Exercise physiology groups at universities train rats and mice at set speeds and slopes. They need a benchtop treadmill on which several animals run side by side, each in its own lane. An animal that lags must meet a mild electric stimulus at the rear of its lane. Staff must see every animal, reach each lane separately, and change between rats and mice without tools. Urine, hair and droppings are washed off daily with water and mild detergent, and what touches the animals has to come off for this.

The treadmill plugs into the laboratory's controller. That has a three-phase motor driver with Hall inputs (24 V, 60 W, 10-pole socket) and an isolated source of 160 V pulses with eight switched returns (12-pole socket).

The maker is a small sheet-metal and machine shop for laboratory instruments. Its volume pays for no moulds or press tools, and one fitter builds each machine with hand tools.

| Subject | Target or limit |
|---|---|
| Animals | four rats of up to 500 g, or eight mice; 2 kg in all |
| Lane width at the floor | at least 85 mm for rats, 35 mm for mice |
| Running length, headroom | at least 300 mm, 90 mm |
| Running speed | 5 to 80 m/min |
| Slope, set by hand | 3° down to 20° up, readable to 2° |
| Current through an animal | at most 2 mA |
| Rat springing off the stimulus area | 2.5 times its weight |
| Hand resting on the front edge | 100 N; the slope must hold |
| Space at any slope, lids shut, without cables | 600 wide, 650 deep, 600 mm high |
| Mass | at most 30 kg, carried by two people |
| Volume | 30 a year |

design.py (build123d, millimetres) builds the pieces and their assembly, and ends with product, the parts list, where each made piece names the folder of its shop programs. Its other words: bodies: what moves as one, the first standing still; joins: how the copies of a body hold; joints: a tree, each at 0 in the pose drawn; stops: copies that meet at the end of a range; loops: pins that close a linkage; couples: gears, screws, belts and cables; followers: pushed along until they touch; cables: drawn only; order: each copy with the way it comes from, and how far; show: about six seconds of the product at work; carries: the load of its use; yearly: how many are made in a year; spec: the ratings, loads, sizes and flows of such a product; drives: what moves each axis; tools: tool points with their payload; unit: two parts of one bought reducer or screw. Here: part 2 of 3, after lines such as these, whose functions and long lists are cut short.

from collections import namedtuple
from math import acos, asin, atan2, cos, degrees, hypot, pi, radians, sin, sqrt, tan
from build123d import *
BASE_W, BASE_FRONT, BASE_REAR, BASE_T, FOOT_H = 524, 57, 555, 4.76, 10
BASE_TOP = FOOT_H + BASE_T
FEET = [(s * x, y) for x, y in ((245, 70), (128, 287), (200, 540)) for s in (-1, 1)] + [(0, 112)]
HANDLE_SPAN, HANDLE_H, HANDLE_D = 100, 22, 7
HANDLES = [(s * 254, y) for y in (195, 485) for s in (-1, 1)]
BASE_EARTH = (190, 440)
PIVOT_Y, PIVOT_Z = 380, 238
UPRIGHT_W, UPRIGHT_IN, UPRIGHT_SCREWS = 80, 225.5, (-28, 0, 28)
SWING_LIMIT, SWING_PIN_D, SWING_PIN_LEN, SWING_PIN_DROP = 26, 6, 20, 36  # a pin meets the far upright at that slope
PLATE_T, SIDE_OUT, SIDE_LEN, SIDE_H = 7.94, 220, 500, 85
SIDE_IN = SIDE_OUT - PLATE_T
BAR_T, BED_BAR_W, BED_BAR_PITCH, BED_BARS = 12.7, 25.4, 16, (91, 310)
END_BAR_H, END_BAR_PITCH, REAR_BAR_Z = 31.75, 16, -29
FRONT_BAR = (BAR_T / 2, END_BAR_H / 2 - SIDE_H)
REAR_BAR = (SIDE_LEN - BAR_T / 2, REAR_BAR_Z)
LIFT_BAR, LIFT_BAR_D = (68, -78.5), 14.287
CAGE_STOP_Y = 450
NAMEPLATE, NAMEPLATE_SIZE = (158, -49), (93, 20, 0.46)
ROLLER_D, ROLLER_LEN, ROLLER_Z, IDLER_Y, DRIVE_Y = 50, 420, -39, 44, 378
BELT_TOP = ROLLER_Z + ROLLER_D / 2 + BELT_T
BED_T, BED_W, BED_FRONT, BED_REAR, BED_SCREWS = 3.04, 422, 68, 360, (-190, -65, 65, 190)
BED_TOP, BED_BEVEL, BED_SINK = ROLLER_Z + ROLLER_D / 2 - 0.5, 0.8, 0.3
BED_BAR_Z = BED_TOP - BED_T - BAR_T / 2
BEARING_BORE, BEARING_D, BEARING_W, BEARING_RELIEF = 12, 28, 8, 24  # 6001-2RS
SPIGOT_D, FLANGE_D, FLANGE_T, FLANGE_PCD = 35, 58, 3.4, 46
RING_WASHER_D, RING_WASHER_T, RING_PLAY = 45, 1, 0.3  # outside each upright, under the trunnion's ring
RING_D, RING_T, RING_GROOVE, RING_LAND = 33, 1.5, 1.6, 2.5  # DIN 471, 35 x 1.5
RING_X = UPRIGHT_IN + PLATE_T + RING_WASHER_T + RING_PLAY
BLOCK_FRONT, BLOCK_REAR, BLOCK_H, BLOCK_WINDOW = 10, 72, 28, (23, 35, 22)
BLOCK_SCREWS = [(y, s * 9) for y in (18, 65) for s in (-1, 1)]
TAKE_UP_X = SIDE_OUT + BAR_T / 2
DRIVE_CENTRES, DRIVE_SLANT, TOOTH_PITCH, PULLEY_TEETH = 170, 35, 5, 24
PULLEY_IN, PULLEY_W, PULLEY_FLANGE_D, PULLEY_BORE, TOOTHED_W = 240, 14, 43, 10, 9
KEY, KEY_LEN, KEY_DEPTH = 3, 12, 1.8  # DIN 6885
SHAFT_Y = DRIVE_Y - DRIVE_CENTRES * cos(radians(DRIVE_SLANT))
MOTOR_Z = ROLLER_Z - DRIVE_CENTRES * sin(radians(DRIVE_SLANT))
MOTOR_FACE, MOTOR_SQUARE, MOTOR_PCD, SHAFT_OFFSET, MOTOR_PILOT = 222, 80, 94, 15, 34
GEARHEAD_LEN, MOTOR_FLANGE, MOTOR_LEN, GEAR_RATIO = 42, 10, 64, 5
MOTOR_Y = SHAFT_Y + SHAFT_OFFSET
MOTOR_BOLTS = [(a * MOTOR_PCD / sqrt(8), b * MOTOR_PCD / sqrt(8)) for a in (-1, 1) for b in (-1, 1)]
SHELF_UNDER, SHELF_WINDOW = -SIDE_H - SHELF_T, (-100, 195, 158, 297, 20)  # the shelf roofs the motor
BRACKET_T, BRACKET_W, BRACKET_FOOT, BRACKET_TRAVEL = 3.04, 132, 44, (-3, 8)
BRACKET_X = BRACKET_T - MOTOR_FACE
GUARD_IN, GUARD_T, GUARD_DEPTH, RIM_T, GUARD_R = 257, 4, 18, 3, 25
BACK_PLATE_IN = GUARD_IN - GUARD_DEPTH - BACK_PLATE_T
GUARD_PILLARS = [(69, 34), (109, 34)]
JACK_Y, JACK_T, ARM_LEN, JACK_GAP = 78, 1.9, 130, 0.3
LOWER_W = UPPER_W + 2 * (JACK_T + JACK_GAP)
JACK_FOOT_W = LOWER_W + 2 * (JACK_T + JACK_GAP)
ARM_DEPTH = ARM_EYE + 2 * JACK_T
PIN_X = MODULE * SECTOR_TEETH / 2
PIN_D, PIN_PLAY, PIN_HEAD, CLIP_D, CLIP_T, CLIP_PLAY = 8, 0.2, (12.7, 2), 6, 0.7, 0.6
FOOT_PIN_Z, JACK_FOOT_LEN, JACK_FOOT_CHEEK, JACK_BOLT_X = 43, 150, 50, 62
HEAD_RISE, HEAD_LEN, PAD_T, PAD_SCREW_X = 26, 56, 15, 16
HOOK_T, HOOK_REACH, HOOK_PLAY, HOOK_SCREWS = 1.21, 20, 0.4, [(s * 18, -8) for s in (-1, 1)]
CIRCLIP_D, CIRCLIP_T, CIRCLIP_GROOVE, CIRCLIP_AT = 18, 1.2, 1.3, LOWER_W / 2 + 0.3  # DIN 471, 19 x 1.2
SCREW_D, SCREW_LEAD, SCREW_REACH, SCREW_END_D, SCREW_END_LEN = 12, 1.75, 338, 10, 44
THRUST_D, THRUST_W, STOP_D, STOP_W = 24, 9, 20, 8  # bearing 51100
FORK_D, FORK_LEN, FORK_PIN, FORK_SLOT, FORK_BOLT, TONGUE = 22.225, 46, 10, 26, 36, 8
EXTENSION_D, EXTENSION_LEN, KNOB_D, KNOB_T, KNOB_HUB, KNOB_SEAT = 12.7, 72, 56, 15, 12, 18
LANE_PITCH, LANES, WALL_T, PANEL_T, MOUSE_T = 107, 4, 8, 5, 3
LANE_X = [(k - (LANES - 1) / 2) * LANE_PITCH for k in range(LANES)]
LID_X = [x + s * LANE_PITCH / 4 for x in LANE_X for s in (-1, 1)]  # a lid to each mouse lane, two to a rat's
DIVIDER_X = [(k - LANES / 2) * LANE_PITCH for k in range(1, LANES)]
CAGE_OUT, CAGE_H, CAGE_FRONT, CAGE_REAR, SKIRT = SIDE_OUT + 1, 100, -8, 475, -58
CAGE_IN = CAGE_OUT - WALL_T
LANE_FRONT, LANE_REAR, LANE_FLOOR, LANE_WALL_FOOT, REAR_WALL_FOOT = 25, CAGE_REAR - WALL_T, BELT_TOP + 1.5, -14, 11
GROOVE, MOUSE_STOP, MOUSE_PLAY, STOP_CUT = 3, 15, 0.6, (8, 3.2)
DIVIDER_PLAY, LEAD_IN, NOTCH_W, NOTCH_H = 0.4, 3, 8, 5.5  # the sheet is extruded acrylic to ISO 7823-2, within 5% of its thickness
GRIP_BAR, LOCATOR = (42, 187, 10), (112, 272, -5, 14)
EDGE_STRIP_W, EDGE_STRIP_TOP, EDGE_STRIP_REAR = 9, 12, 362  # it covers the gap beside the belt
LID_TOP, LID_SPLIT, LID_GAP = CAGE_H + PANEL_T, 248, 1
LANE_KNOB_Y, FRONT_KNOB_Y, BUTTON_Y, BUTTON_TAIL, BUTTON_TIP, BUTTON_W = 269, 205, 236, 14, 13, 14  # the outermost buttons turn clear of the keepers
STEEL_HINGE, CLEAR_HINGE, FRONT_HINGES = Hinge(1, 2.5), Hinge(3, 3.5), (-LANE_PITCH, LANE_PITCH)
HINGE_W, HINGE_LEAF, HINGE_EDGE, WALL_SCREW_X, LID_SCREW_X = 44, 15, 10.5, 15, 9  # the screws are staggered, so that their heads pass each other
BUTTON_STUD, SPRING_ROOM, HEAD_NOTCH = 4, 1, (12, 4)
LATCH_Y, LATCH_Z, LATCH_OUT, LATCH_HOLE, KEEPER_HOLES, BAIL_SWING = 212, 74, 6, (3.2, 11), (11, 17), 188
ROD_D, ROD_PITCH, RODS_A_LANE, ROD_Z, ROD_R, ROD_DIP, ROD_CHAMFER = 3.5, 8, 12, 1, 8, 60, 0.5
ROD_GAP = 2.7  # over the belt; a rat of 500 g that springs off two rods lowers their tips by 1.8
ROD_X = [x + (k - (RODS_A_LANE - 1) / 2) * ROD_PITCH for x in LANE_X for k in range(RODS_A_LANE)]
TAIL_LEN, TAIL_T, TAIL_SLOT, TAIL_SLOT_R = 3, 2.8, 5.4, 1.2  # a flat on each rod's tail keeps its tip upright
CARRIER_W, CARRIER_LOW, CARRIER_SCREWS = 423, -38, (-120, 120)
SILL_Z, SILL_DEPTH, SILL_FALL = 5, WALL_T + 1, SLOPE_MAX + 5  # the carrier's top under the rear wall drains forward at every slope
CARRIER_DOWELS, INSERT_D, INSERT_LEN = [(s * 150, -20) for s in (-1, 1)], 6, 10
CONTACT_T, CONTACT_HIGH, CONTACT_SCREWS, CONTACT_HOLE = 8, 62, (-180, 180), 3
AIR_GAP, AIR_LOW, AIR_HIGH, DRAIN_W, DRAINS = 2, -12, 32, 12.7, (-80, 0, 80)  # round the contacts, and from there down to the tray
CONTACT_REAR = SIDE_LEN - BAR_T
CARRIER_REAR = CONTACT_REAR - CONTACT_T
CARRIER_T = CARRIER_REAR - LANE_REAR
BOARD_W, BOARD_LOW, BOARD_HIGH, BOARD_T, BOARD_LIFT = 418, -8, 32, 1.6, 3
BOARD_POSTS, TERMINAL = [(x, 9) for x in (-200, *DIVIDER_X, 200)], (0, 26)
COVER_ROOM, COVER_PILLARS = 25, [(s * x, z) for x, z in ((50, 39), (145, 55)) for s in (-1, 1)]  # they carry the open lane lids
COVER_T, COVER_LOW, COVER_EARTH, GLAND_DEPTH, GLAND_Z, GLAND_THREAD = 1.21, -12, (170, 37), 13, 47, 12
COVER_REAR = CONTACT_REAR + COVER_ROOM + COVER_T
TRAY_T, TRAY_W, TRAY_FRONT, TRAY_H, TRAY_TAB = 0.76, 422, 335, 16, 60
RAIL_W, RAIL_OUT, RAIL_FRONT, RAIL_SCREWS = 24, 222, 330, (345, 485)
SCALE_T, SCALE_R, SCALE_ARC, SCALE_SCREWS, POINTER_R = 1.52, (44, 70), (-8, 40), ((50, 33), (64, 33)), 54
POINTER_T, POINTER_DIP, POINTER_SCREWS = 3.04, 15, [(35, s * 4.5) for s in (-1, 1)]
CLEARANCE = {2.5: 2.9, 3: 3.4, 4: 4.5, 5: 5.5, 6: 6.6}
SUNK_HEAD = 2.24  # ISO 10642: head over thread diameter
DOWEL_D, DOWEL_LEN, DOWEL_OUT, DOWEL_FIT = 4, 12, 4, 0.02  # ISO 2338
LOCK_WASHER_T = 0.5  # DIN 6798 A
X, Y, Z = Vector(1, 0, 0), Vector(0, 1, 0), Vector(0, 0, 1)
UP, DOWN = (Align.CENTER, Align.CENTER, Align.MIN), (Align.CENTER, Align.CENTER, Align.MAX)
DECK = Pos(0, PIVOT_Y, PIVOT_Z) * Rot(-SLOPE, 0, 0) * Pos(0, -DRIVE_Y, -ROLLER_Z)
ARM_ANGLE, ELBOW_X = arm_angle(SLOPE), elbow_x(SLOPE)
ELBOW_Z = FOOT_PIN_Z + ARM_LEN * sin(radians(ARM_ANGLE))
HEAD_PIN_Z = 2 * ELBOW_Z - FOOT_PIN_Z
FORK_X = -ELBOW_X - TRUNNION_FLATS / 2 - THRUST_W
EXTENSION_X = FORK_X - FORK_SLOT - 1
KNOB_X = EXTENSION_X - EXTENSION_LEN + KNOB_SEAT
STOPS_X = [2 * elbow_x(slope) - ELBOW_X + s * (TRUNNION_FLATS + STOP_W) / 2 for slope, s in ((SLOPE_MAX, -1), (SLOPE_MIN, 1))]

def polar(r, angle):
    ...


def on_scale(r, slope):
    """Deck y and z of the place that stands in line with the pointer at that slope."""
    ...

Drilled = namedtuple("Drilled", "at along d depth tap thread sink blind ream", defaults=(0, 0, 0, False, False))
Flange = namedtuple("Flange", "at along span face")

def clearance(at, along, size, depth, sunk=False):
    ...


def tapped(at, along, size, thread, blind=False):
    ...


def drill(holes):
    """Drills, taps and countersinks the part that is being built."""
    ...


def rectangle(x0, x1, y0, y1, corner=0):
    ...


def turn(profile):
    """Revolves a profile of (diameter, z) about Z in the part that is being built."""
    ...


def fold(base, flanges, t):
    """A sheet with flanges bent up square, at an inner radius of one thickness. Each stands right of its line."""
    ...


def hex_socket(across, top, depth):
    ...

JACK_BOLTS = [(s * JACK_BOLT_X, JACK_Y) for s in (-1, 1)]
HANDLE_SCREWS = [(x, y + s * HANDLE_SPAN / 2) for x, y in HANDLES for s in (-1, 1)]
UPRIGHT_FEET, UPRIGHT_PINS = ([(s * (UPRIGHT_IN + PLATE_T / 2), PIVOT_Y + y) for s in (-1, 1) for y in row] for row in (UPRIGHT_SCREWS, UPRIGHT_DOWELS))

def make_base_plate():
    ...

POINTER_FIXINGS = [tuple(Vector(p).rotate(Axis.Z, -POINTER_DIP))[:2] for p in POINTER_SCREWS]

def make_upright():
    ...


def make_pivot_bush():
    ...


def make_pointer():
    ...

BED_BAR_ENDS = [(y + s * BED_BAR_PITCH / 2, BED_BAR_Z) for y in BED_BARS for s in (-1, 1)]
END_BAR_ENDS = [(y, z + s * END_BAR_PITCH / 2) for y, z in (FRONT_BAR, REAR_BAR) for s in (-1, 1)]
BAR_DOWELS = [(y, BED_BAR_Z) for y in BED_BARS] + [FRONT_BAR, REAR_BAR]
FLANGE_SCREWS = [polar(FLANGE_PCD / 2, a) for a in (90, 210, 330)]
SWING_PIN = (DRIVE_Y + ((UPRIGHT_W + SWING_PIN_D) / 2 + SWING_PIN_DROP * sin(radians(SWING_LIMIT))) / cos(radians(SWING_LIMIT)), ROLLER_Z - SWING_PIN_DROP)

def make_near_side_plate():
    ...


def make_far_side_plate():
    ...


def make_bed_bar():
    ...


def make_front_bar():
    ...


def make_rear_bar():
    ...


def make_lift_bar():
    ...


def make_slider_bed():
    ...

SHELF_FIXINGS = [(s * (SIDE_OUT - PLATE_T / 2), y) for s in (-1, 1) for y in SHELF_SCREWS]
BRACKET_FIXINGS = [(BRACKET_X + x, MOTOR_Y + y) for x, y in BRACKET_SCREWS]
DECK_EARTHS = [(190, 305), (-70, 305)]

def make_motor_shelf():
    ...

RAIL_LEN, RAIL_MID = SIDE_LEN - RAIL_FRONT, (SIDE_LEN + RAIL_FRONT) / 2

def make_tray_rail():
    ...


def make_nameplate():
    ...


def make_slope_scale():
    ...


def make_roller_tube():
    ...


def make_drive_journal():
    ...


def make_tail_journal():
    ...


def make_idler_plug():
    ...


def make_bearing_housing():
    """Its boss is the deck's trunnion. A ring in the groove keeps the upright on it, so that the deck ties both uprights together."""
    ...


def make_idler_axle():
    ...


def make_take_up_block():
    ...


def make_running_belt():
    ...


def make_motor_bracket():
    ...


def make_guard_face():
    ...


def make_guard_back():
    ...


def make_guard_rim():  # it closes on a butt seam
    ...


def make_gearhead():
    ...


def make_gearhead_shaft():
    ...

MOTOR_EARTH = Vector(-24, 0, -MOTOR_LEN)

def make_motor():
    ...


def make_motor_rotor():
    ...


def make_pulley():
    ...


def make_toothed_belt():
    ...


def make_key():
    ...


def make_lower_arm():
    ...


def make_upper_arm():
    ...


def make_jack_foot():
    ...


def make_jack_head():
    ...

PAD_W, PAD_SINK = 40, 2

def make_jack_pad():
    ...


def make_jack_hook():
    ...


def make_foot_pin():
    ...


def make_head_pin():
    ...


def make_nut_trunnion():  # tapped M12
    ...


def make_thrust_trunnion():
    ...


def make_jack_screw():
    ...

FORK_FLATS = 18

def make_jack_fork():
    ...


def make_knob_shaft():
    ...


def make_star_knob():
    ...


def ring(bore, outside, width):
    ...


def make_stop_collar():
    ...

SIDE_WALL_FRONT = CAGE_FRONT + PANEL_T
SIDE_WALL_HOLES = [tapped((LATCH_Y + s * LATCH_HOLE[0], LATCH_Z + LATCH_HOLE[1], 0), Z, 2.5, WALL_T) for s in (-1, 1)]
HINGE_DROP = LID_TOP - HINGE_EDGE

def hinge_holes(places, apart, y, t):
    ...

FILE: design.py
def side_wall_blank():
    """The notch drops over a screw's head, which keeps the cage from sliding along the deck; its mouth flares, to find the head and to let it go."""
    half = [(NOTCH_W / 2 + LEAD_IN, 0), (NOTCH_W / 2, LEAD_IN), (NOTCH_W / 2, NOTCH_H)]
    with BuildSketch() as notch:
        Polygon(*[(CAGE_STOP_Y + y, z) for y, z in half], *[(CAGE_STOP_Y - y, z) for y, z in half[::-1]], align=None)
        fillet(notch.vertices().group_by(Axis.Y)[-1], 1)
    with BuildSketch() as sketch:
        add(rectangle(SIDE_WALL_FRONT, CAGE_REAR, 0, CAGE_H))
        add(notch.sketch, mode=Mode.SUBTRACT)
    return sketch.sketch


def make_side_wall():
    with BuildPart() as part:
        extrude(side_wall_blank(), WALL_T)
        drill(SIDE_WALL_HOLES)
    return part.part


FRONT_PANEL_HOLES = hinge_holes(FRONT_HINGES, WALL_SCREW_X, HINGE_DROP, PANEL_T)


def front_panel_blank():
    with BuildSketch() as sketch:
        add(rectangle(-CAGE_OUT, CAGE_OUT, SKIRT, CAGE_H))
        fillet(sketch.vertices().group_by(Axis.Y)[0], 3)
    return sketch.sketch


def make_front_panel():
    with BuildPart() as part:
        extrude(front_panel_blank(), PANEL_T)
        drill(FRONT_PANEL_HOLES)
    return part.part


def lane_grooves():
    """Through grooves take the bonded dividers; stopped ones, ending in a cross cut, take the mouse dividers."""
    with BuildSketch() as sketch:
        with Locations(*[(x, CAGE_H) for x in DIVIDER_X]):
            Rectangle(PANEL_T + DIVIDER_PLAY, 3 * CAGE_H)
        with Locations(*[(x, MOUSE_STOP) for x in LANE_X]):
            Rectangle(MOUSE_T + MOUSE_PLAY, CAGE_H, align=(Align.CENTER, Align.MIN))
            with Locations((0, STOP_CUT[1] / 2)):
                SlotOverall(*STOP_CUT)
    return Plane.XY.offset(WALL_T) * sketch.sketch


def lane_wall_blank():
    with BuildSketch() as sketch:
        add(rectangle(-CAGE_IN, CAGE_IN, 0.5, CAGE_H))
        add(rectangle(1.2 - SIDE_IN, SIDE_IN - 1.2, LANE_WALL_FOOT, 0.5))
        chamfer(sketch.vertices().group_by(Axis.Y)[0], LEAD_IN)
    return sketch.sketch


def make_lane_wall():
    with BuildPart() as part:
        extrude(lane_wall_blank(), WALL_T)
        extrude(lane_grooves(), -GROOVE, mode=Mode.SUBTRACT)
    return part.part


REAR_WALL_HOLES = hinge_holes(LID_X, WALL_SCREW_X, HINGE_DROP, WALL_T)


def rear_wall_blank():
    return rectangle(-CAGE_IN, CAGE_IN, REAR_WALL_FOOT, CAGE_H)


def make_rear_wall():
    with BuildPart() as part:
        extrude(rear_wall_blank(), WALL_T)
        extrude(lane_grooves(), -GROOVE, mode=Mode.SUBTRACT)
        drill(REAR_WALL_HOLES)
    return part.part


def head_notch(y, length):
    """Room in a divider's top edge for the screw heads under the lids."""
    return rectangle(y - length / 2, y + length / 2, CAGE_H - HEAD_NOTCH[1], CAGE_H + HEAD_NOTCH[1], 1.5)


def divider_blank():
    with BuildSketch() as sketch:
        add(rectangle(LANE_FRONT - GROOVE, LANE_REAR + GROOVE, REAR_WALL_FOOT, CAGE_H))
        add(rectangle(LANE_FRONT - GROOVE, LANE_REAR - 1, LANE_FLOOR, REAR_WALL_FOOT))
        chamfer(sketch.vertices().group_by(Axis.Y)[0].sort_by(Axis.X)[-1], LEAD_IN)
        add(head_notch(FRONT_KNOB_Y, HEAD_NOTCH[0]), mode=Mode.SUBTRACT)
    return sketch.sketch


def make_divider():
    with BuildPart() as part:
        extrude(divider_blank(), PANEL_T)
    return part.part


def mouse_divider_blank():
    """Both ends are alike, so that it goes in either way round."""
    ear = GROOVE - MOUSE_PLAY
    with BuildSketch() as sketch:
        add(rectangle(LANE_FRONT - ear, LANE_REAR + ear, MOUSE_STOP, CAGE_H - MOUSE_PLAY))
        add(rectangle(LANE_FRONT + MOUSE_PLAY, LANE_REAR - MOUSE_PLAY, LANE_FLOOR, MOUSE_STOP))
        chamfer(sketch.vertices().group_by(Axis.Y)[0], LEAD_IN)
    return sketch.sketch


def make_mouse_divider():
    with BuildPart() as part:
        extrude(mouse_divider_blank(), MOUSE_T)
    return part.part


def grip_bar_blank():
    front, rear, size = GRIP_BAR
    return rectangle(front, rear, CAGE_H - size, CAGE_H)


def make_grip_bar():
    with BuildPart() as part:
        extrude(grip_bar_blank(), WALL_T)
    return part.part


LOCATOR_LEN, LOCATOR_MID = LOCATOR[1] - LOCATOR[0], (LOCATOR[0] + LOCATOR[1]) / 2


def locator_blank():
    return rectangle(-LOCATOR_LEN / 2, LOCATOR_LEN / 2, *LOCATOR[2:])


def make_locating_strip():
    with BuildPart() as part:
        extrude(locator_blank(), PANEL_T)
        chamfer(part.edges().group_by(Axis.Y)[0].sort_by(Axis.Z)[0], LEAD_IN)
    return part.part


# from the side wall inward: too steep on top to sit on, and drawn in below, so that it drips onto the belt
EDGE_STRIP = [(0, 4), (EDGE_STRIP_W - 1.5, LANE_FLOOR), (EDGE_STRIP_W, LANE_FLOOR), (EDGE_STRIP_W, -2), (1, EDGE_STRIP_TOP), (0, EDGE_STRIP_TOP)]
EDGE_STRIP_LEN = EDGE_STRIP_REAR - LANE_FRONT - 0.5


def make_edge_strip():
    with BuildPart() as part:
        with BuildSketch(Plane.YZ):
            Polygon(*EDGE_STRIP, align=None)
        extrude(amount=EDGE_STRIP_LEN / 2, both=True)
    return part.part


KEEPER_SCREWS = [(s * (CAGE_OUT - x), LATCH_Y) for s in (-1, 1) for x in KEEPER_HOLES]
FRONT_LID_HOLES = (hinge_holes(FRONT_HINGES, LID_SCREW_X, CAGE_FRONT + HINGE_EDGE, PANEL_T)
                   + [tapped((*p, 0), Z, 2.5, PANEL_T) for p in KEEPER_SCREWS]
                   + [clearance((0, FRONT_KNOB_Y, 0), Z, 4, PANEL_T)] + [clearance((x, BUTTON_Y, 0), Z, 3, PANEL_T) for x in LID_X])
LANE_LID_HOLES = hinge_holes([0], LID_SCREW_X, CAGE_REAR - HINGE_EDGE, PANEL_T) + [clearance((0, LANE_KNOB_Y, 0), Z, 4, PANEL_T)]


def front_lid_blank():
    return rectangle(-CAGE_OUT, CAGE_OUT, CAGE_FRONT, LID_SPLIT - LID_GAP / 2, 1)


def make_front_lid():
    with BuildPart() as part:
        extrude(front_lid_blank(), PANEL_T)
        drill(FRONT_LID_HOLES)
    return part.part


def lane_lid_blank():
    half = (LANE_PITCH / 2 - LID_GAP) / 2
    return rectangle(-half, half, LID_SPLIT + LID_GAP / 2, CAGE_REAR, 1)


def make_lane_lid():
    with BuildPart() as part:
        extrude(lane_lid_blank(), PANEL_T)
        drill(LANE_LID_HOLES)
    return part.part


BUTTON_HOLES = [Drilled(Vector(), Z, 3.2, PANEL_T), tapped((0, -BUTTON_TAIL, 0), Z, 2, PANEL_T)]


def button_blank():
    with BuildSketch() as sketch:
        with Locations((0, (BUTTON_TIP - BUTTON_TAIL) / 2)):
            SlotCenterToCenter(BUTTON_TIP + BUTTON_TAIL, BUTTON_W, rotation=90)
    return sketch.sketch


def make_turn_button():
    with BuildPart() as part:
        extrude(button_blank(), PANEL_T)
        drill(BUTTON_HOLES)
    return part.part


def make_lid_knob():
    with BuildPart() as part:
        with BuildSketch(Plane.XZ):
            with BuildLine():
                Polyline((8, 12), (8, 13), (6, 14), (0, 14), (0, 0), (5, 0), (5, 5))
                TangentArc((5, 5), (8, 12), tangent=(0, 1))
            make_face()
        revolve(axis=Axis.Z)
        drill([tapped((0, 0, 0), Z, 4, 9)])
    return part.part


def make_button_knob():
    with BuildPart() as part:
        Cylinder(4, 7, align=UP)
        fillet(part.edges().sort_by(Axis.Z)[-1], 1.5)
        turn(shank(2, BUTTON_STUD) + [(0, 0)])
    return part.part


def make_spring_washer():
    """As the lock nut squeezes it, from 1.25 high; the nut sets the friction."""
    d, t = 7, 0.25
    half = d / 2 + 0.01
    with BuildPart() as part:
        with BuildSketch(Plane.XZ):
            with BuildLine():
                for z in (0, t):
                    ThreePointArc((-half, z), (0, z + SPRING_ROOM - t), (half, z))
                for x in (-half, half):
                    Line((x, 0), (x, t))
            make_face()
        extrude(amount=d, both=True)
        add(ring(3.2, d, SPRING_ROOM + 1), mode=Mode.INTERSECT)
    return part.part


def hinge_leaf(kind, knuckles, apart):
    """A leaf that points along +Y from the pin on X, and lies level with the knuckles' underside."""
    t, r = kind
    extrude(Plane.XY.offset(-r) * rectangle(-HINGE_W / 2, HINGE_W / 2, r + 0.3, r + HINGE_LEAF, 1), t)
    for start, end in knuckles:
        extrude(Plane.XY.offset(-r) * rectangle(start, end, 1, r + 2), t)
        with Locations(((start + end) / 2, 0, 0)):
            Cylinder(r, end - start, rotation=(0, 90, 0))
    drill([clearance((s * apart, r + HINGE_EDGE, -r), Z, 2.5, t) for s in (-1, 1)])


def make_wall_leaf(kind):
    with BuildPart() as part:
        hinge_leaf(kind, [(-HINGE_W / 2, -HINGE_W / 4), (HINGE_W / 4, HINGE_W / 2)], WALL_SCREW_X)
        Cylinder(1.5, HINGE_W, rotation=(0, 90, 0))
    return part.part


def make_lid_leaf(kind):
    half = HINGE_W / 4 - 0.1
    with BuildPart() as part:
        hinge_leaf(kind, [(-half, half)], LID_SCREW_X)
        Cylinder(1.53, HINGE_W, rotation=(0, 90, 0), mode=Mode.SUBTRACT)
    return part.part


KEEPER_H, BAIL_W, BAIL_WIRE = 4, 15, 2
BAIL_RISE = LID_TOP + KEEPER_H + BAIL_WIRE / 2 - LATCH_Z


def make_latch_body():
    with BuildPart() as part:
        extrude(rectangle(-6.2, 6.2, -16, LATCH_HOLE[1] + 4, 1), 1)
        with BuildSketch(Plane.YZ):
            Polygon((-22, 6), (-22, 4), (-14, 1), (5, 1), (5, 7), (2, 9.5), (-4, 9.5), align=None)
        extrude(amount=6.2, both=True)
        with Locations((0, 0, LATCH_OUT)):
            Cylinder(BAIL_WIRE / 2 + 0.05, BAIL_W, rotation=(0, 90, 0), mode=Mode.SUBTRACT)
        drill([clearance((s * LATCH_HOLE[0], LATCH_HOLE[1], 0), Z, 2.5, 1) for s in (-1, 1)])
    return part.part


def make_latch_bail():
    half, reach = BAIL_W / 2, LATCH_OUT + 3.5
    corners = [(0.5, 0, 0), (half, 0, 0), (half, BAIL_RISE, 0), (half, BAIL_RISE, -reach), (-half, BAIL_RISE, -reach), (-half, BAIL_RISE, 0), (-half, 0, 0), (-0.5, 0, 0)]
    with BuildPart() as part:
        with BuildLine() as path:
            FilletPolyline(*corners, radius=1.2)
        with BuildSketch(Plane.YZ.offset(0.5)):
            Circle(BAIL_WIRE / 2)
        sweep(path=path.line)
    return part.part


def make_latch_keeper():
    with BuildPart() as part:
        with BuildSketch(Plane.XZ):
            Polygon((0, 0), (21, 0), (21, 1), (7, 1), (7, KEEPER_H), (2, KEEPER_H), (1, KEEPER_H + 0.4), (0, KEEPER_H + 0.4), align=None)
        extrude(amount=5, both=True)
        drill([clearance((x, 0, 0), Z, 2.5, 1) for x in KEEPER_HOLES])
    return part.part


# ---- grid and tray
# Rods and carrier lift out as one, without cable or board, and are washed. Board and cover stay on the machine, behind the
# contact plate; the two grid screws draw the rods' tails against the spring contacts that reach through it.
# The wet side has no joint: the carrier's sill rises into an apron behind the rear wall, as high as the contact plate. What
# creeps in between the two from below or from the ends stops at the air gap round the contacts, and drains to the tray.

ROD_RUN = CARRIER_REAR - DRIVE_Y
ROD_TIP = (ROD_Z - BELT_TOP - ROD_GAP - ROD_R + (ROD_R - ROD_D / 2 + ROD_CHAMFER) * cos(radians(ROD_DIP))) / sin(radians(ROD_DIP))


def make_grid_rod():  # straightened wire as it is sold, bright drawn and not annealed: 350 MPa of proof stress or more
    with BuildPart() as part:
        with BuildLine() as path:
            Line((0, 0), (ROD_RUN, 0))
            dip = JernArc((ROD_RUN, 0), (1, 0), ROD_R, -ROD_DIP)
            Line(dip @ 1, dip @ 1 + Vector(*polar(ROD_TIP, -ROD_DIP)))
        with BuildSketch(Plane.YZ):
            Circle(ROD_D / 2)
        sweep(path=path.line)
        chamfer([face.edge() for face in part.faces().filter_by(GeomType.PLANE)], ROD_CHAMFER)
        extrude(rectangle(-1, TAIL_LEN, TAIL_T - ROD_D / 2, ROD_D), ROD_D, both=True, mode=Mode.SUBTRACT)
    return part.part


ROD_SEATS = [Drilled(Vector(x, ROD_Z, 0), Z, ROD_D - 0.1, CARRIER_T - TAIL_LEN, sink=ROD_D + 0.5) for x in ROD_X]
TAIL_Z, TAIL_DEPTH = ROD_Z + (TAIL_T - ROD_D) / 2, TAIL_LEN + 0.2
CARRIER_HOLES = ([Drilled(Vector(x, REAR_BAR_Z, CARRIER_T), -Z, INSERT_D, CARRIER_T) for x in CARRIER_SCREWS]
                 + [Drilled(Vector(*p, CARRIER_T), -Z, DOWEL_D + 0.2, DOWEL_OUT + 1, sink=DOWEL_D + 2, blind=True) for p in CARRIER_DOWELS])
SILL_TOP = SILL_Z + SILL_DEPTH * tan(radians(SILL_FALL))
APRON_LEAD_IN = CARRIER_T - SILL_DEPTH - 1  # for the rear wall, as the cage is set down


def carrier_blank():
    """The outline of the carrier, and of the contact plate behind it."""
    return rectangle(-CARRIER_W / 2, CARRIER_W / 2, CARRIER_LOW, CONTACT_HIGH, 2)


def make_grid_carrier():
    with BuildPart() as part:
        extrude(carrier_blank(), CARRIER_T)
        with BuildSketch(Plane.YZ):
            Polygon((SILL_Z, 0), (CONTACT_HIGH, 0), (CONTACT_HIGH, SILL_DEPTH + APRON_LEAD_IN), (CONTACT_HIGH - APRON_LEAD_IN, SILL_DEPTH),
                    (SILL_TOP, SILL_DEPTH), align=None)
        extrude(amount=CARRIER_W / 2, both=True, mode=Mode.SUBTRACT)
        drill(ROD_SEATS + CARRIER_HOLES)
        with BuildSketch(Plane.XY.offset(CARRIER_T)):
            with Locations(*[(x, TAIL_Z) for x in ROD_X]):
                RectangleRounded(TAIL_SLOT, TAIL_T, TAIL_SLOT_R)
        extrude(amount=-TAIL_DEPTH, mode=Mode.SUBTRACT)
    return part.part


CONTACT_WAYS = [Drilled(Vector(x, ROD_Z, CONTACT_T), -Z, CONTACT_HOLE, CONTACT_T) for x in ROD_X]
CONTACT_HOLES = ([clearance((x, REAR_BAR_Z, CONTACT_T), -Z, 5, CONTACT_T) for x in CARRIER_SCREWS]
                 + [tapped((*p, CONTACT_T), -Z, 4, CONTACT_T) for p in COVER_PILLARS + [(x, REAR_BAR_Z) for x in CONTACT_SCREWS]]
                 + [tapped((*p, CONTACT_T), -Z, 3, CONTACT_T - AIR_GAP) for p in BOARD_POSTS]
                 + [Drilled(Vector(*p, 0), Z, DOWEL_D - 0.1, CONTACT_T, sink=DOWEL_D + 0.6) for p in CARRIER_DOWELS])


def make_contact_plate():
    with BuildPart() as part:
        extrude(carrier_blank(), CONTACT_T)
        with BuildSketch():
            add(rectangle(-CARRIER_W / 2, CARRIER_W / 2, AIR_LOW, AIR_HIGH))
            with Locations(*[(x, CARRIER_LOW) for x in DRAINS]):
                Rectangle(DRAIN_W, AIR_LOW - CARRIER_LOW, align=(Align.CENTER, Align.MIN))
        extrude(amount=AIR_GAP, mode=Mode.SUBTRACT)
        drill(CONTACT_WAYS + CONTACT_HOLES)
    return part.part


def make_spring_contact():
    """As the rod's tail presses it in, by half of its stroke of 2."""
    tail, tip = -BOARD_T - 1, BOARD_LIFT + CONTACT_T
    with BuildPart() as part:
        turn([(0, tail), (1, tail), (1, 0), (2, 0), (2, tip - 1.5), (1.3, tip - 1.5), (1.3, tip - 0.3), (0.7, tip), (0, tip)])
    return part.part


BOARD_PIN_HOLE, BOARD_POST_HOLE = 1.2, 3.7  # the posts' holes leave the contact plate room to grow


def make_bus_board():  # it is varnished after soldering, with the contacts and the terminal masked
    with BuildPart() as part:
        with BuildSketch():
            add(rectangle(-BOARD_W / 2, BOARD_W / 2, BOARD_LOW, BOARD_HIGH))
            with Locations(*[(x, ROD_Z) for x in ROD_X]):
                Circle(BOARD_PIN_HOLE / 2, mode=Mode.SUBTRACT)
            with Locations(*BOARD_POSTS):
                Circle(BOARD_POST_HOLE / 2, mode=Mode.SUBTRACT)
        extrude(amount=BOARD_T)
    return part.part


def pan(x0, x1, y0, y1, height, t):
    """A shallow box of that outside size, its corners open by a relief."""
    x0, x1, y0, y1, wall = x0 + 2 * t, x1 - 2 * t, y0 + 2 * t, y1 - 2 * t, height - 2 * t
    sides = [(Y * y0, X, (x0, x1)), (Y * y1, -X, (-x1, -x0)), (X * x1, Y, (y0, y1)), (X * x0, -Y, (-y1, -y0))]
    flanges = [Flange(at, along, (start + t / 2, end - t / 2), rectangle(start + t / 2, end - t / 2, 0, wall)) for at, along, (start, end) in sides]
    return rectangle(x0, x1, y0, y1), flanges, t


COVER_HOLES = ([clearance((*p, 0), Z, 4, COVER_T) for p in COVER_PILLARS + [COVER_EARTH]]
               + [Drilled(Vector(CARRIER_W / 2, GLAND_Z, GLAND_DEPTH), -X, GLAND_THREAD + 0.2, COVER_T)])


def cover_sheet():
    return pan(-CARRIER_W / 2, CARRIER_W / 2, COVER_LOW, CONTACT_HIGH, COVER_REAR - CONTACT_REAR - 0.2, COVER_T)


def make_grid_cover():
    with BuildPart() as part:
        fold(*cover_sheet())
        drill(COVER_HOLES)
    return part.part


TRAY_HALF, TRAY_REAR = TRAY_W / 2 - TRAY_T, SIDE_LEN + TRAY_T


def tray_sheet():
    """Floor, front wall and rear wall; the tray screw holds the tab on the rear one."""
    screw, span = SIDE_H + REAR_BAR_Z - 2 * TRAY_T, (-TRAY_HALF, TRAY_HALF)
    front, rear, wall = TRAY_FRONT + 2 * TRAY_T, TRAY_REAR - 2 * TRAY_T, rectangle(*span, 0, TRAY_H - 2 * TRAY_T)
    with BuildSketch() as tabbed:
        add(wall)
        add(rectangle(-TRAY_TAB / 2, TRAY_TAB / 2, 0, screw + 12))
        fillet(tabbed.vertices().group_by(Axis.Y)[-1], 8)
        with Locations((0, screw)):
            Circle(CLEARANCE[5] / 2 + 0.25, mode=Mode.SUBTRACT)
    return rectangle(*span, front, rear), [Flange(Y * front, X, span, wall), Flange(Y * rear, -X, span, tabbed.sketch)], TRAY_T


def make_waste_tray():  # its rim is deburred
    with BuildPart() as part:
        fold(*tray_sheet())
    return part.part


def tray_end_blank():
    return rectangle(TRAY_FRONT, TRAY_REAR, 0, TRAY_H, 2 * TRAY_T)


def make_tray_end():
    with BuildPart() as part:
        extrude(tray_end_blank(), TRAY_T)
    return part.part


# ---- standard parts

KEY_SIZE = {3: 2.5, 4: 3, 5: 4, 6: 5}


def shank(d, length, top=0):
    return [(0, -length), (0.8 * d, -length), (d, 0.1 * d - length), (d, top)]


def cap_screw(d, length):
    head = {3: 5.5, 4: 7, 5: 8.5, 6: 10}[d]
    with BuildPart() as part:
        turn(shank(d, length) + [(head, 0), (head, 0.9 * d), (0.9 * head, d), (0, d)])
        hex_socket(KEY_SIZE[d], d, 0.55 * d)
    return part.part


def sunk_screw(d, length):
    with BuildPart() as part:
        turn(shank(d, length, (1 - SUNK_HEAD) * d / 2) + [(SUNK_HEAD * d, 0), (0, 0)])
        hex_socket(0.63 * d, 0, 0.44 * d)
    return part.part


def button_screw(d, length):
    with BuildPart() as part:
        turn(shank(d, length) + [(1.9 * d, 0), (1.9 * d, 0.08 * d), (1.72 * d, 0.22 * d), (0.8 * d, 0.55 * d), (0, 0.55 * d)])
        hex_socket(0.63 * d, 0.55 * d, 0.35 * d)
    return part.part


def pan_screw(d, length):
    with BuildPart() as part:
        turn(shank(d, length) + [(2 * d, 0), (2 * d, 0.38 * d), (1.16 * d, 0.84 * d), (0, 0.84 * d)])
        with Locations((0, 0, 0.84 * d)):
            for angle in (0, 90):
                Box(d, 0.2 * d, 0.45 * d, rotation=(0, 0, angle), align=DOWN, mode=Mode.SUBTRACT)
    return part.part


def set_screw(d, length):
    with BuildPart() as part:
        turn(shank(d, length) + [(0, 0)])
        hex_socket(d / 2, 0, d / 2)
    return part.part


def thumb_screw(d, length, head, height, collar, collar_height, slot=0):
    with BuildPart() as part:
        top = collar_height + height
        turn(shank(d, length) + [(collar, 0), (collar, collar_height), (head, collar_height), (head, top - 1), (head - 2, top), (0, top)])
        with Locations((0, 0, collar_height)):
            with PolarLocations(head / 2, 18):
                Cylinder(0.4, height, align=UP, mode=Mode.SUBTRACT)
        if slot:
            with Locations((0, 0, top)):
                Box(head, slot, 1.5 * slot, align=DOWN, mode=Mode.SUBTRACT)
    return part.part


def nut(d, across, height, collar=0):
    with BuildPart() as part:
        with BuildSketch():
            RegularPolygon(across / 2, 6, major_radius=False)
        extrude(amount=height)
        if collar:
            Cylinder(0.47 * across, height + collar, align=UP)
        Cylinder(d / 2, height + collar, align=UP, mode=Mode.SUBTRACT)
    return part.part


def pillar(d, across, length, stud):
    with BuildPart() as part:
        with BuildSketch():
            RegularPolygon(across / 2, 6, major_radius=False)
        extrude(amount=length)
        turn(shank(d, stud) + [(0, 0)])
        drill([tapped((0, 0, length), -Z, d, 2.5 * d)])
    return part.part


def spring_pin(d, length):
    with BuildPart() as part:
        Cylinder(d / 2, length, align=UP)
        chamfer(part.edges().filter_by(GeomType.CIRCLE), 0.4)
        Cylinder(0.3 * d, length, align=UP, mode=Mode.SUBTRACT)
    return part.part


def make_e_clip():
    with BuildPart() as part:
        with BuildSketch():
            Circle(CLIP_D)
            Circle(CLIP_D / 2, mode=Mode.SUBTRACT)
            Rectangle(CLIP_D, 5.2, align=(Align.MIN, Align.CENTER), mode=Mode.SUBTRACT)
        extrude(amount=CLIP_T)
    return part.part


def retaining_ring(d, t, back, lug, eye):
    """DIN 471, as it sits in a groove of that diameter; back and lug are its radial widths."""
    with BuildPart() as part:
        with BuildSketch():
            with Locations((-0.2 * back, 0)):
                Circle(d / 2 + 0.8 * back)
            with Locations(((d + lug - 1) / 2, 0)):
                RectangleRounded(lug + 1, 5 * eye, 1.5)
            Circle(d / 2, mode=Mode.SUBTRACT)
            Rectangle(d, 2, align=(Align.MIN, Align.CENTER), mode=Mode.SUBTRACT)
            with Locations(*[(d / 2 + 0.42 * lug, s * 1.5 * eye) for s in (-1, 1)]):
                Circle(eye / 2, mode=Mode.SUBTRACT)
        extrude(amount=t)
    return part.part


def make_circlip():
    return retaining_ring(CIRCLIP_D, CIRCLIP_T, 2.5, 3.8, 2)


def make_trunnion_ring():
    return retaining_ring(RING_D, RING_T, 3.9, 5.6, 2.5)


def dowel(d, length):
    with BuildPart() as part:
        Cylinder(d / 2, length, align=UP)
        chamfer(part.edges().filter_by(GeomType.CIRCLE), 0.1 * d)
    return part.part


def make_insert():
    with BuildPart() as part:
        turn([(5, 0), (INSERT_D, 0), (INSERT_D, -INSERT_LEN), (5, -INSERT_LEN)])
    return part.part


def make_lock_washer():
    with BuildPart() as part:
        with BuildSketch():
            Circle(4)
            Circle(2.15, mode=Mode.SUBTRACT)
            with PolarLocations(3.7, 11):
                Rectangle(1.2, 0.5, mode=Mode.SUBTRACT)
        extrude(amount=LOCK_WASHER_T)
    return part.part


def make_foot():
    with BuildPart() as part:
        turn([(4.5, 0), (22, 0), (19, -FOOT_H), (10, -FOOT_H), (10, -4), (4.5, -4)])
    return part.part


def make_handle():
    half = HANDLE_SPAN / 2
    with BuildPart() as part:
        with BuildLine(Plane.YZ) as path:
            FilletPolyline((-half, 0), (-half, HANDLE_H), (half, HANDLE_H), (half, 0), radius=9)
        with BuildSketch():
            with Locations((0, -half)):
                Circle(HANDLE_D / 2)
        sweep(path=path.line)
        drill([tapped((0, s * half, 0), Z, 4, 10) for s in (-1, 1)])
    return part.part


def make_gland():
    with BuildPart() as part:
        add(nut(6.5, 15, 3.5))
        turn([(6.5, -8), (GLAND_THREAD, -8), (GLAND_THREAD, 5.5), (16.8, 5.5), (16.8, 16), (12, 22), (6.5, 22)])
    return part.part


def make_plug():
    with BuildPart() as part:
        turn([(0, 0), (10, 0), (15, 14), (15, 30), (20, 30), (20, 42), (14, 42), (14, 48), (0, 48)])
    return part.part


def make_ring_terminal():
    with BuildPart() as part:
        with BuildSketch():
            Circle(4)
            Rectangle(9, 4, align=(Align.MIN, Align.CENTER))
            Circle(2.15, mode=Mode.SUBTRACT)
        extrude(amount=0.8)
        with Locations((12, 0, 2)):
            Cylinder(2, 8, rotation=(0, 90, 0))
    return part.part


# ---- places

ALONG = Plane.YZ.location  # a flat piece stood up along the belt
SIDES = (-1, 1)


def facing(at, z, x=None):
    return Plane(Vector(at), x_dir=x, z_dir=z).location


def on_deck(at, z=Z, x=X):
    return DECK * facing(at, z, x if abs(z.dot(x)) < 0.5 else Y)


def wall(x):
    return DECK * Pos(x, 0, 0) * ALONG


def on_side(s, x, y, z):
    """On the deck at that distance from the middle, facing outward."""
    return on_deck((s * x, y, z), X * s, Y)


def on_jack(x, z, y=0, way=Y, across=X):
    return facing((x, JACK_Y + y, z), way, across)


def arm_place(s, upper):
    turned = Rot(0, 0, 90 - 90 * s) * Rot(180 * upper, 0, 0) * Rot(0, -ARM_ANGLE, 0)
    return Pos(s * PIN_X, JACK_Y, HEAD_PIN_Z if upper else FOOT_PIN_Z) * turned * Pos(0, 0, -ARM_DEPTH)


def hinge_screws(pins, kind):
    """Those of all wall leaves, then those of all lid leaves."""
    return [pin * leaf * Pos(s * apart, kind.knuckle + HINGE_EDGE, kind.t - kind.knuckle)
            for leaf, apart in ((WALL_LEAF, WALL_SCREW_X), (Location(), LID_SCREW_X)) for pin in pins for s in SIDES]


GUARD = on_deck((-GUARD_IN, DRIVE_Y, ROLLER_Z), -X, Vector(0, *polar(-1, DRIVE_SLANT)))
GEARHEAD = on_deck((-MOTOR_FACE, MOTOR_Y, MOTOR_Z), -X, -Y)
MOTOR = GEARHEAD * Pos(0, 0, -GEARHEAD_LEN)
PULLEYS = [on_side(-1, PULLEY_IN, SHAFT_Y, MOTOR_Z), on_side(-1, PULLEY_IN, DRIVE_Y, ROLLER_Z)]
FRONT_PINS = [DECK * Pos(x, CAGE_FRONT - STEEL_HINGE.knuckle, LID_TOP + STEEL_HINGE.knuckle) for x in FRONT_HINGES]
LANE_PINS = [DECK * Pos(x, CAGE_REAR + CLEAR_HINGE.knuckle, LID_TOP + CLEAR_HINGE.knuckle) * Rot(0, 0, 180) for x in LID_X]
WALL_LEAF = Rot(-90, 0, 0) * Rot(0, 180, 0)
LATCHES = [on_deck((s * CAGE_OUT, LATCH_Y, LATCH_Z), X * s, Y * s) for s in SIDES]
KEEPERS = [on_deck((s * CAGE_OUT, LATCH_Y, LID_TOP), Z, X * -s) for s in SIDES]
LID_KNOBS = [(0, FRONT_KNOB_Y)] + [(x, LANE_KNOB_Y) for x in LID_X]
PINS = [(s * PIN_X, z, w) for z, w in ((FOOT_PIN_Z, JACK_FOOT_W), (HEAD_PIN_Z, LOWER_W)) for s in SIDES]
FORK = on_jack(FORK_X, ELBOW_Z, 0, -X, Z)
STAR = on_jack(KNOB_X, ELBOW_Z, 0, -X, Z)
STOP_PLACES = [on_jack(x - STOP_W / 2, ELBOW_Z, 0, X, Z) for x in STOPS_X]
EARTHS = [facing((*BASE_EARTH, BASE_TOP), Z, -X), *[on_deck((*p, SHELF_UNDER), -Z, -X) for p in DECK_EARTHS], MOTOR * facing(MOTOR_EARTH, -Z, Y),
          on_deck((COVER_EARTH[0], COVER_REAR - COVER_T - LOCK_WASHER_T, COVER_EARTH[1]), -Y)]
GLAND = on_deck((CARRIER_W / 2, COVER_REAR - GLAND_DEPTH, GLAND_Z), X, Y)
PLUGS = [facing((-400, 270, 10), X), facing((-360, 320, 10), -X)]
BOARD_Y = CONTACT_REAR + BOARD_LIFT
HOOK = on_jack(0, HEAD_PIN_Z + HEAD_RISE + PAD_T, -PAD_W / 2 - HOOK_T, Y, -X)

if __name__ == "__main__":
    base_plate, upright, pivot_bush, pointer, foot, handle = make_base_plate(), make_upright(), make_pivot_bush(), make_pointer(), make_foot(), make_handle()

    bed_bar, tray_rail, roller_tube, idler_plug, housing = make_bed_bar(), make_tray_rail(), make_roller_tube(), make_idler_plug(), make_bearing_housing()
    take_up_block, pulley, key, lower_arm, upper_arm = make_take_up_block(), make_pulley(), make_key(), make_lower_arm(), make_upper_arm()
    foot_pin, head_pin, e_clip, stop_collar = make_foot_pin(), make_head_pin(), make_e_clip(), make_stop_collar()
    side_wall, divider, mouse_divider, grip_bar, locator = make_side_wall(), make_divider(), make_mouse_divider(), make_grip_bar(), make_locating_strip()
    lane_lid, turn_button, lid_knob, button_knob = make_lane_lid(), make_turn_button(), make_lid_knob(), make_button_knob()
    wall_leaf, lid_leaf, lane_wall_leaf, lane_lid_leaf = make_wall_leaf(STEEL_HINGE), make_lid_leaf(STEEL_HINGE), make_wall_leaf(CLEAR_HINGE), make_lid_leaf(CLEAR_HINGE)
    latch_body, latch_bail, latch_keeper = make_latch_body(), make_latch_bail(), make_latch_keeper()
    grid_rod, plug, ring_terminal, spring_washer = make_grid_rod(), make_plug(), make_ring_terminal(), make_spring_washer()
    inner_ring, outer_ring = ring(BEARING_BORE, 17.1, BEARING_W), ring(17.2, BEARING_D, BEARING_W)
    cap_4x10, cap_4x20, cap_5x12, cap_5x16, cap_6x45 = (cap_screw(*size) for size in ((4, 10), (4, 20), (5, 12), (5, 16), (6, 45)))
    sunk_3x10, sunk_4x10, sunk_4x16, sunk_4x20 = (sunk_screw(*size) for size in ((3, 10), (4, 10), (4, 16), (4, 20)))
    button_3x8, button_3x12, button_3x16, button_4x6, button_4x8, button_4x12 = (button_screw(*size) for size in ((3, 8), (3, 12), (3, 16), (4, 6), (4, 8), (4, 12)))
    pan_screw_2x6, pan_screw_2x8, set_4x4, set_4x10 = pan_screw(2.5, 6), pan_screw(2.5, 8), set_screw(4, 4), set_screw(4, 10)
    nut_5, lock_nut_4, lock_nut_6, washer_4, spacer = nut(5, 8, 4.7), nut(4, 7, 3.2, 1.8), nut(6, 10, 5.2, 1.8), ring(4.3, 9, 0.8), ring(3.2, 6, BOARD_LIFT)
    lift_screw, guard_screw, rear_screw = thumb_screw(6, 20, 18, 8, 13, 8, slot=1.6), thumb_screw(4, 12, 12, 6, 8, 2), thumb_screw(5, 30, 16, 4, 10, 5)
    back_pillar, guard_pillar, cover_pillar = pillar(4, 7, BACK_PLATE_IN - SIDE_OUT, 7), pillar(4, 7, GUARD_DEPTH, 7), pillar(4, 7, COVER_ROOM, 7)
    motor_bolt, lock_nut_3, washer_3 = cap_screw(5, 55), nut(3, 5.5, 2.4, 1.6), ring(3.2, 7, 0.5)
    dowel_4, circlip, insert, sunk_3x12, button_4x10 = dowel(DOWEL_D, DOWEL_LEN), make_circlip(), make_insert(), sunk_screw(3, 12), button_screw(4, 10)
    edge_strip, tray_end, spring_contact = make_edge_strip(), make_tray_end(), make_spring_contact()
    trunnion_washer, trunnion_ring = ring(SPIGOT_D + 0.25, RING_WASHER_D, RING_WASHER_T), make_trunnion_ring()

    assembly = Compound(children=[
        Pos(0, 0, FOOT_H) * base_plate,  # Base plate-1
        *[Pos(*p, FOOT_H) * foot for p in FEET],  # Foot
        *[facing((*p, FOOT_H - 4), -Z) * button_4x8 for p in FEET],  # Foot screw
        *[Pos(*p, BASE_TOP) * handle for p in HANDLES],  # Handle
        *[facing((*p, FOOT_H), -Z) * button_4x12 for p in HANDLE_SCREWS],  # Handle screw
        *[Pos(s * (UPRIGHT_IN + PLATE_T / 2) - PLATE_T / 2, PIVOT_Y, PIVOT_Z) * ALONG * upright for s in SIDES],  # Upright
        *[facing((*p, FOOT_H), -Z) * cap_5x16 for p in UPRIGHT_FEET],  # Upright screw
        *[facing((s * UPRIGHT_IN, PIVOT_Y, PIVOT_Z), X * s) * pivot_bush for s in SIDES],  # Pivot bush
        *[Pos(*p, BASE_TOP - DOWEL_OUT) * dowel_4 for p in UPRIGHT_PINS],  # Upright dowel
        facing((POINTER_T - UPRIGHT_IN, PIVOT_Y, PIVOT_Z), -X, (0, *polar(1, -POINTER_DIP))) * pointer,  # Pointer-1
        *[facing((-UPRIGHT_IN - PLATE_T, PIVOT_Y + y, PIVOT_Z + z), -X) * sunk_3x12 for y, z in POINTER_FIXINGS],  # Pointer screw
        *[place * ring_terminal for place in EARTHS],  # Earth terminal
        *[place * Pos(0, 0, 0.8) * button_4x6 for place in EARTHS[:4]],  # Earth screw
        EARTHS[4] * facing(Z * (-LOCK_WASHER_T - COVER_T), -Z) * button_4x10,  # Earth stud-1
        EARTHS[4] * Pos(0, 0, -LOCK_WASHER_T) * make_lock_washer(),  # Earth washer-1
        EARTHS[4] * Pos(0, 0, 0.8) * lock_nut_4,  # Earth nut-1
        PLUGS[0] * plug,  # Motor plug-1
        PLUGS[1] * plug,  # Grid plug-1

        Pos(0, JACK_Y, BASE_TOP) * make_jack_foot(),  # Jack foot-1
        *[Pos(*p, BASE_TOP + JACK_T) * cap_5x12 for p in JACK_BOLTS],  # Jack bolt
        *[facing((*p, FOOT_H), -Z) * nut_5 for p in JACK_BOLTS],  # Jack nut
        *[arm_place(s, False) * lower_arm for s in SIDES],  # Lower arm
        *[arm_place(s, True) * upper_arm for s in SIDES],  # Upper arm
        on_jack(0, HEAD_PIN_Z + HEAD_RISE, 0, -Z) * make_jack_head(),  # Jack head-1
        on_jack(0, HEAD_PIN_Z + HEAD_RISE, 0, Z) * make_jack_pad(),  # Jack pad-1
        *[on_jack(s * PAD_SCREW_X, HEAD_PIN_Z + HEAD_RISE + PAD_T - PAD_SINK, 0, Z) * sunk_4x20 for s in SIDES],  # Pad screw
        *[on_jack(s * PAD_SCREW_X, HEAD_PIN_Z + HEAD_RISE - JACK_T, 0, -Z) * lock_nut_4 for s in SIDES],  # Pad nut
        HOOK * make_jack_hook(),  # Jack hook-1
        *[HOOK * facing((*p, 0), -Z) * button_4x10 for p in HOOK_SCREWS],  # Hook screw
        *[on_jack(x, z, -w / 2) * foot_pin for x, z, w in PINS[:2]],  # Foot pin
        *[on_jack(x, z, -w / 2) * head_pin for x, z, w in PINS[2:]],  # Head pin
        *[on_jack(x, z, w / 2 + CLIP_PLAY + 0.05, Y, -Z) * e_clip for x, z, w in PINS],  # Pin clip
        on_jack(-ELBOW_X, ELBOW_Z) * make_thrust_trunnion(),  # Thrust trunnion-1
        on_jack(ELBOW_X, ELBOW_Z) * make_nut_trunnion(),  # Nut trunnion-1
        *[on_jack(k * ELBOW_X, ELBOW_Z, s * (CIRCLIP_AT + 0.05), Y * s, -Z) * circlip for k in SIDES for s in SIDES],  # Circlip
        on_jack(-ELBOW_X, ELBOW_Z, 0, X, Z) * make_jack_screw(),  # Jack screw-1
        on_jack(FORK_X + THRUST_W, ELBOW_Z, 0, -X, Z) * ring(SCREW_END_D + 1, THRUST_D, THRUST_W / 2),  # Thrust bearing seat-1
        on_jack(FORK_X, ELBOW_Z, 0, X, Z) * ring(SCREW_END_D, THRUST_D, THRUST_W / 2),  # Thrust bearing race-1
        *[place * stop_collar for place in STOP_PLACES],  # Stop collar
        *[place * facing((SCREW_D / 2 + 4, 0, STOP_W / 2), X) * set_4x4 for place in STOP_PLACES],  # Collar screw
        FORK * make_jack_fork(),  # Jack fork-1
        FORK * facing((-11, 0, FORK_PIN), X) * spring_pin(4, 22),  # Fork pin-1
        FORK * facing((0, -FORK_FLATS / 2, FORK_BOLT), -Y) * cap_screw(6, 25),  # Fork bolt-1
        FORK * facing((0, FORK_FLATS / 2, FORK_BOLT), Y) * lock_nut_6,  # Fork nut-1
        on_jack(EXTENSION_X, ELBOW_Z, 0, -X, Z) * make_knob_shaft(),  # Knob shaft-1
        STAR * make_star_knob(),  # Star knob-1
        STAR * facing((-10, 0, KNOB_HUB / 2), X) * spring_pin(4, 20),  # Knob pin-1

        wall(-SIDE_OUT) * make_near_side_plate(),  # Near side plate-1
        wall(SIDE_IN) * make_far_side_plate(),  # Far side plate-1
        *[on_deck((0, y, BED_BAR_Z)) * bed_bar for y in BED_BARS],  # Bed bar
        *[on_side(s, SIDE_OUT, *p) * cap_4x20 for s in SIDES for p in BED_BAR_ENDS],  # Bed bar screw
        on_deck((0, 0, BED_TOP - BED_T)) * make_slider_bed(),  # Slider bed-1
        *[on_deck((x, y, BED_TOP - BED_SINK)) * sunk_3x10 for x in BED_SCREWS for y in BED_BARS],  # Bed screw
        on_deck((0, *FRONT_BAR), -Y) * make_front_bar(),  # Front bar-1
        on_deck((0, *REAR_BAR), Y) * make_rear_bar(),  # Rear bar-1
        *[on_side(s, SIDE_OUT, *p) * sunk_4x20 for s in SIDES for p in END_BAR_ENDS],  # End bar screw
        *[on_side(s, SIDE_IN + DOWEL_OUT - DOWEL_LEN, *p) * dowel_4 for s in SIDES for p in BAR_DOWELS],  # Bar dowel
        on_side(1, SIDE_IN, *SWING_PIN) * dowel(SWING_PIN_D, SWING_PIN_LEN),  # Swing stop-1
        on_side(1, 0, *LIFT_BAR) * make_lift_bar(),  # Lift bar-1
        *[on_side(s, SIDE_OUT, *LIFT_BAR) * lift_screw for s in SIDES],  # Lift bar screw
        on_deck((0, 0, SHELF_UNDER)) * make_motor_shelf(),  # Motor shelf-1
        *[on_deck((*p, SHELF_UNDER), -Z) * sunk_4x16 for p in SHELF_FIXINGS],  # Shelf screw
        *[on_deck((s * (SIDE_OUT - PLATE_T / 2), RAIL_MID, -SIDE_H - BED_T), Z, X * s) * tray_rail for s in SIDES],  # Tray rail
        *[on_deck((s * (SIDE_OUT - PLATE_T / 2), y, -SIDE_H - BED_T), -Z) * button_4x12 for s in SIDES for y in RAIL_SCREWS],  # Rail screw
        *[on_deck((s * (SIDE_OUT - PLATE_T / 2), CAGE_STOP_Y, 0)) * cap_4x10 for s in SIDES],  # Cage stop
        on_side(-1, SIDE_OUT, *NAMEPLATE) * make_nameplate(),  # Nameplate-1
        on_side(-1, SIDE_OUT, DRIVE_Y, ROLLER_Z) * make_slope_scale(),  # Slope scale-1
        *[on_side(-1, SIDE_OUT + SCALE_T, *on_scale(*p)) * button_3x8 for p in SCALE_SCREWS],  # Scale screw

        *[on_side(1, 0, y, ROLLER_Z) * roller_tube for y in (DRIVE_Y, IDLER_Y)],  # Roller tube
        on_side(-1, ROLLER_LEN / 2, DRIVE_Y, ROLLER_Z) * make_drive_journal(),  # Drive journal-1
        on_side(1, ROLLER_LEN / 2, DRIVE_Y, ROLLER_Z) * make_tail_journal(),  # Tail journal-1
        *[on_deck((s * SIDE_IN, DRIVE_Y, ROLLER_Z), X * -s, Y * -s) * housing for s in SIDES],  # Bearing housing
        *[on_side(s, SIDE_OUT + FLANGE_T, DRIVE_Y + y, ROLLER_Z + z) * sunk_4x10 for s in SIDES for y, z in FLANGE_SCREWS],  # Housing screw
        *[on_side(s, RING_X - RING_WASHER_T, DRIVE_Y, ROLLER_Z) * trunnion_washer for s in SIDES],  # Trunnion washer
        *[on_side(s, RING_X + 0.05, DRIVE_Y, ROLLER_Z) * trunnion_ring for s in SIDES],  # Trunnion ring
        *[on_side(s, x, y, ROLLER_Z) * inner_ring for x, y in ((SIDE_IN, DRIVE_Y), (ROLLER_LEN / 2 - BEARING_W, IDLER_Y)) for s in SIDES],  # Inner ring
        *[on_side(s, x, y, ROLLER_Z) * outer_ring for x, y in ((SIDE_IN, DRIVE_Y), (ROLLER_LEN / 2 - BEARING_W, IDLER_Y)) for s in SIDES],  # Outer ring
        *[on_side(s, ROLLER_LEN / 2, IDLER_Y, ROLLER_Z) * idler_plug for s in SIDES],  # Idler plug
        on_side(1, 0, IDLER_Y, ROLLER_Z) * make_idler_axle(),  # Idler axle-1
        *[on_side(s, SIDE_OUT, IDLER_Y, ROLLER_Z) * take_up_block for s in SIDES],  # Take-up block
        *[on_side(s, SIDE_OUT + BAR_T, y, ROLLER_Z + z) * cap_4x20 for s in SIDES for y, z in BLOCK_SCREWS],  # Block screw
        *[on_deck((s * TAKE_UP_X, BLOCK_FRONT, ROLLER_Z), -Y) * cap_6x45 for s in SIDES],  # Take-up screw
        *[on_deck((s * TAKE_UP_X, BLOCK_WINDOW[0] + 0.1, ROLLER_Z), Y) * lock_nut_6 for s in SIDES],  # Take-up nut
        on_side(1, 0, IDLER_Y, ROLLER_Z) * make_running_belt(),  # Running belt-1

        on_deck((BRACKET_X, MOTOR_Y, SHELF_UNDER), -Z) * make_motor_bracket(),  # Motor bracket-1
        *[on_deck((*p, SHELF_UNDER - BRACKET_T), -Z) * washer_4 for p in BRACKET_FIXINGS],  # Bracket washer
        *[on_deck((*p, SHELF_UNDER - BRACKET_T - 0.8), -Z) * cap_4x10 for p in BRACKET_FIXINGS],  # Bracket screw
        GEARHEAD * make_gearhead(),  # Gearhead-1
        on_side(-1, MOTOR_FACE, SHAFT_Y, MOTOR_Z) * make_gearhead_shaft(),  # Gearhead shaft-1
        MOTOR * Pos(0, 0, 14) * ring(5, 7, 12),  # Gearhead pinion-1
        MOTOR * make_motor(),  # Motor-1
        MOTOR * make_motor_rotor(),  # Motor rotor-1
        *[GEARHEAD * Pos(*p, BRACKET_T) * motor_bolt for p in MOTOR_BOLTS],  # Motor bolt
        *[place * pulley for place in PULLEYS],  # Pulley
        *[place * facing((PULLEY_BORE / 2 - KEY_DEPTH, 0, PULLEY_W / 2), X, Z) * key for place in PULLEYS],  # Key
        *[place * facing((0, PULLEY_BORE / 2 + 10, PULLEY_W / 2), Y) * set_4x10 for place in PULLEYS],  # Pulley screw
        GUARD * Pos(0, 0, PULLEY_IN + PULLEY_W / 2 - GUARD_IN) * make_toothed_belt(),  # Toothed belt-1
        *[GUARD * Pos(*p, SIDE_OUT - GUARD_IN) * back_pillar for p in GUARD_PILLARS],  # Back pillar
        GUARD * Pos(0, 0, BACK_PLATE_IN - GUARD_IN) * make_guard_back(),  # Guard back-1
        *[GUARD * Pos(*p, -GUARD_DEPTH) * guard_pillar for p in GUARD_PILLARS],  # Guard pillar
        GUARD * make_guard_face(),  # Guard face-1
        GUARD * make_guard_rim(),  # Guard rim-1
        *[GUARD * Pos(*p, GUARD_T) * guard_screw for p in GUARD_PILLARS],  # Guard screw

        on_deck((0, LANE_REAR, 0), Y, -X) * make_grid_carrier(),  # Grid carrier-1
        *[on_deck((x, CARRIER_REAR, ROD_Z), -X, -Y) * grid_rod for x in ROD_X],  # Grid rod
        *[on_deck((x, CARRIER_REAR, REAR_BAR_Z), Y) * insert for x in CARRIER_SCREWS],  # Grid insert
        on_deck((0, CARRIER_REAR, 0), Y, -X) * make_contact_plate(),  # Contact plate-1
        *[on_deck((x, CARRIER_REAR - DOWEL_OUT, z), Y) * dowel_4 for x, z in CARRIER_DOWELS],  # Grid dowel
        *[on_deck((x, SIDE_LEN, REAR_BAR_Z), Y) * cap_4x20 for x in CONTACT_SCREWS],  # Contact plate screw
        *[on_deck((x, BOARD_Y, ROD_Z), -Y) * spring_contact for x in ROD_X],  # Spring contact
        *[on_deck((x, CONTACT_REAR, z), Y) * spacer for x, z in BOARD_POSTS],  # Board spacer
        on_deck((0, BOARD_Y, 0), Y, -X) * make_bus_board(),  # Bus board-1
        *[on_deck((x, BOARD_Y + BOARD_T, z), Y) * button_3x12 for x, z in BOARD_POSTS],  # Board screw
        *[on_deck((x, CONTACT_REAR, z), Y) * cover_pillar for x, z in COVER_PILLARS],  # Cover pillar
        on_deck((0, COVER_REAR, 0), -Y) * make_grid_cover(),  # Grid cover-1
        *[on_deck((x, COVER_REAR, z), Y) * button_4x8 for x, z in COVER_PILLARS],  # Cover screw
        GLAND * make_gland(),  # Gland-1
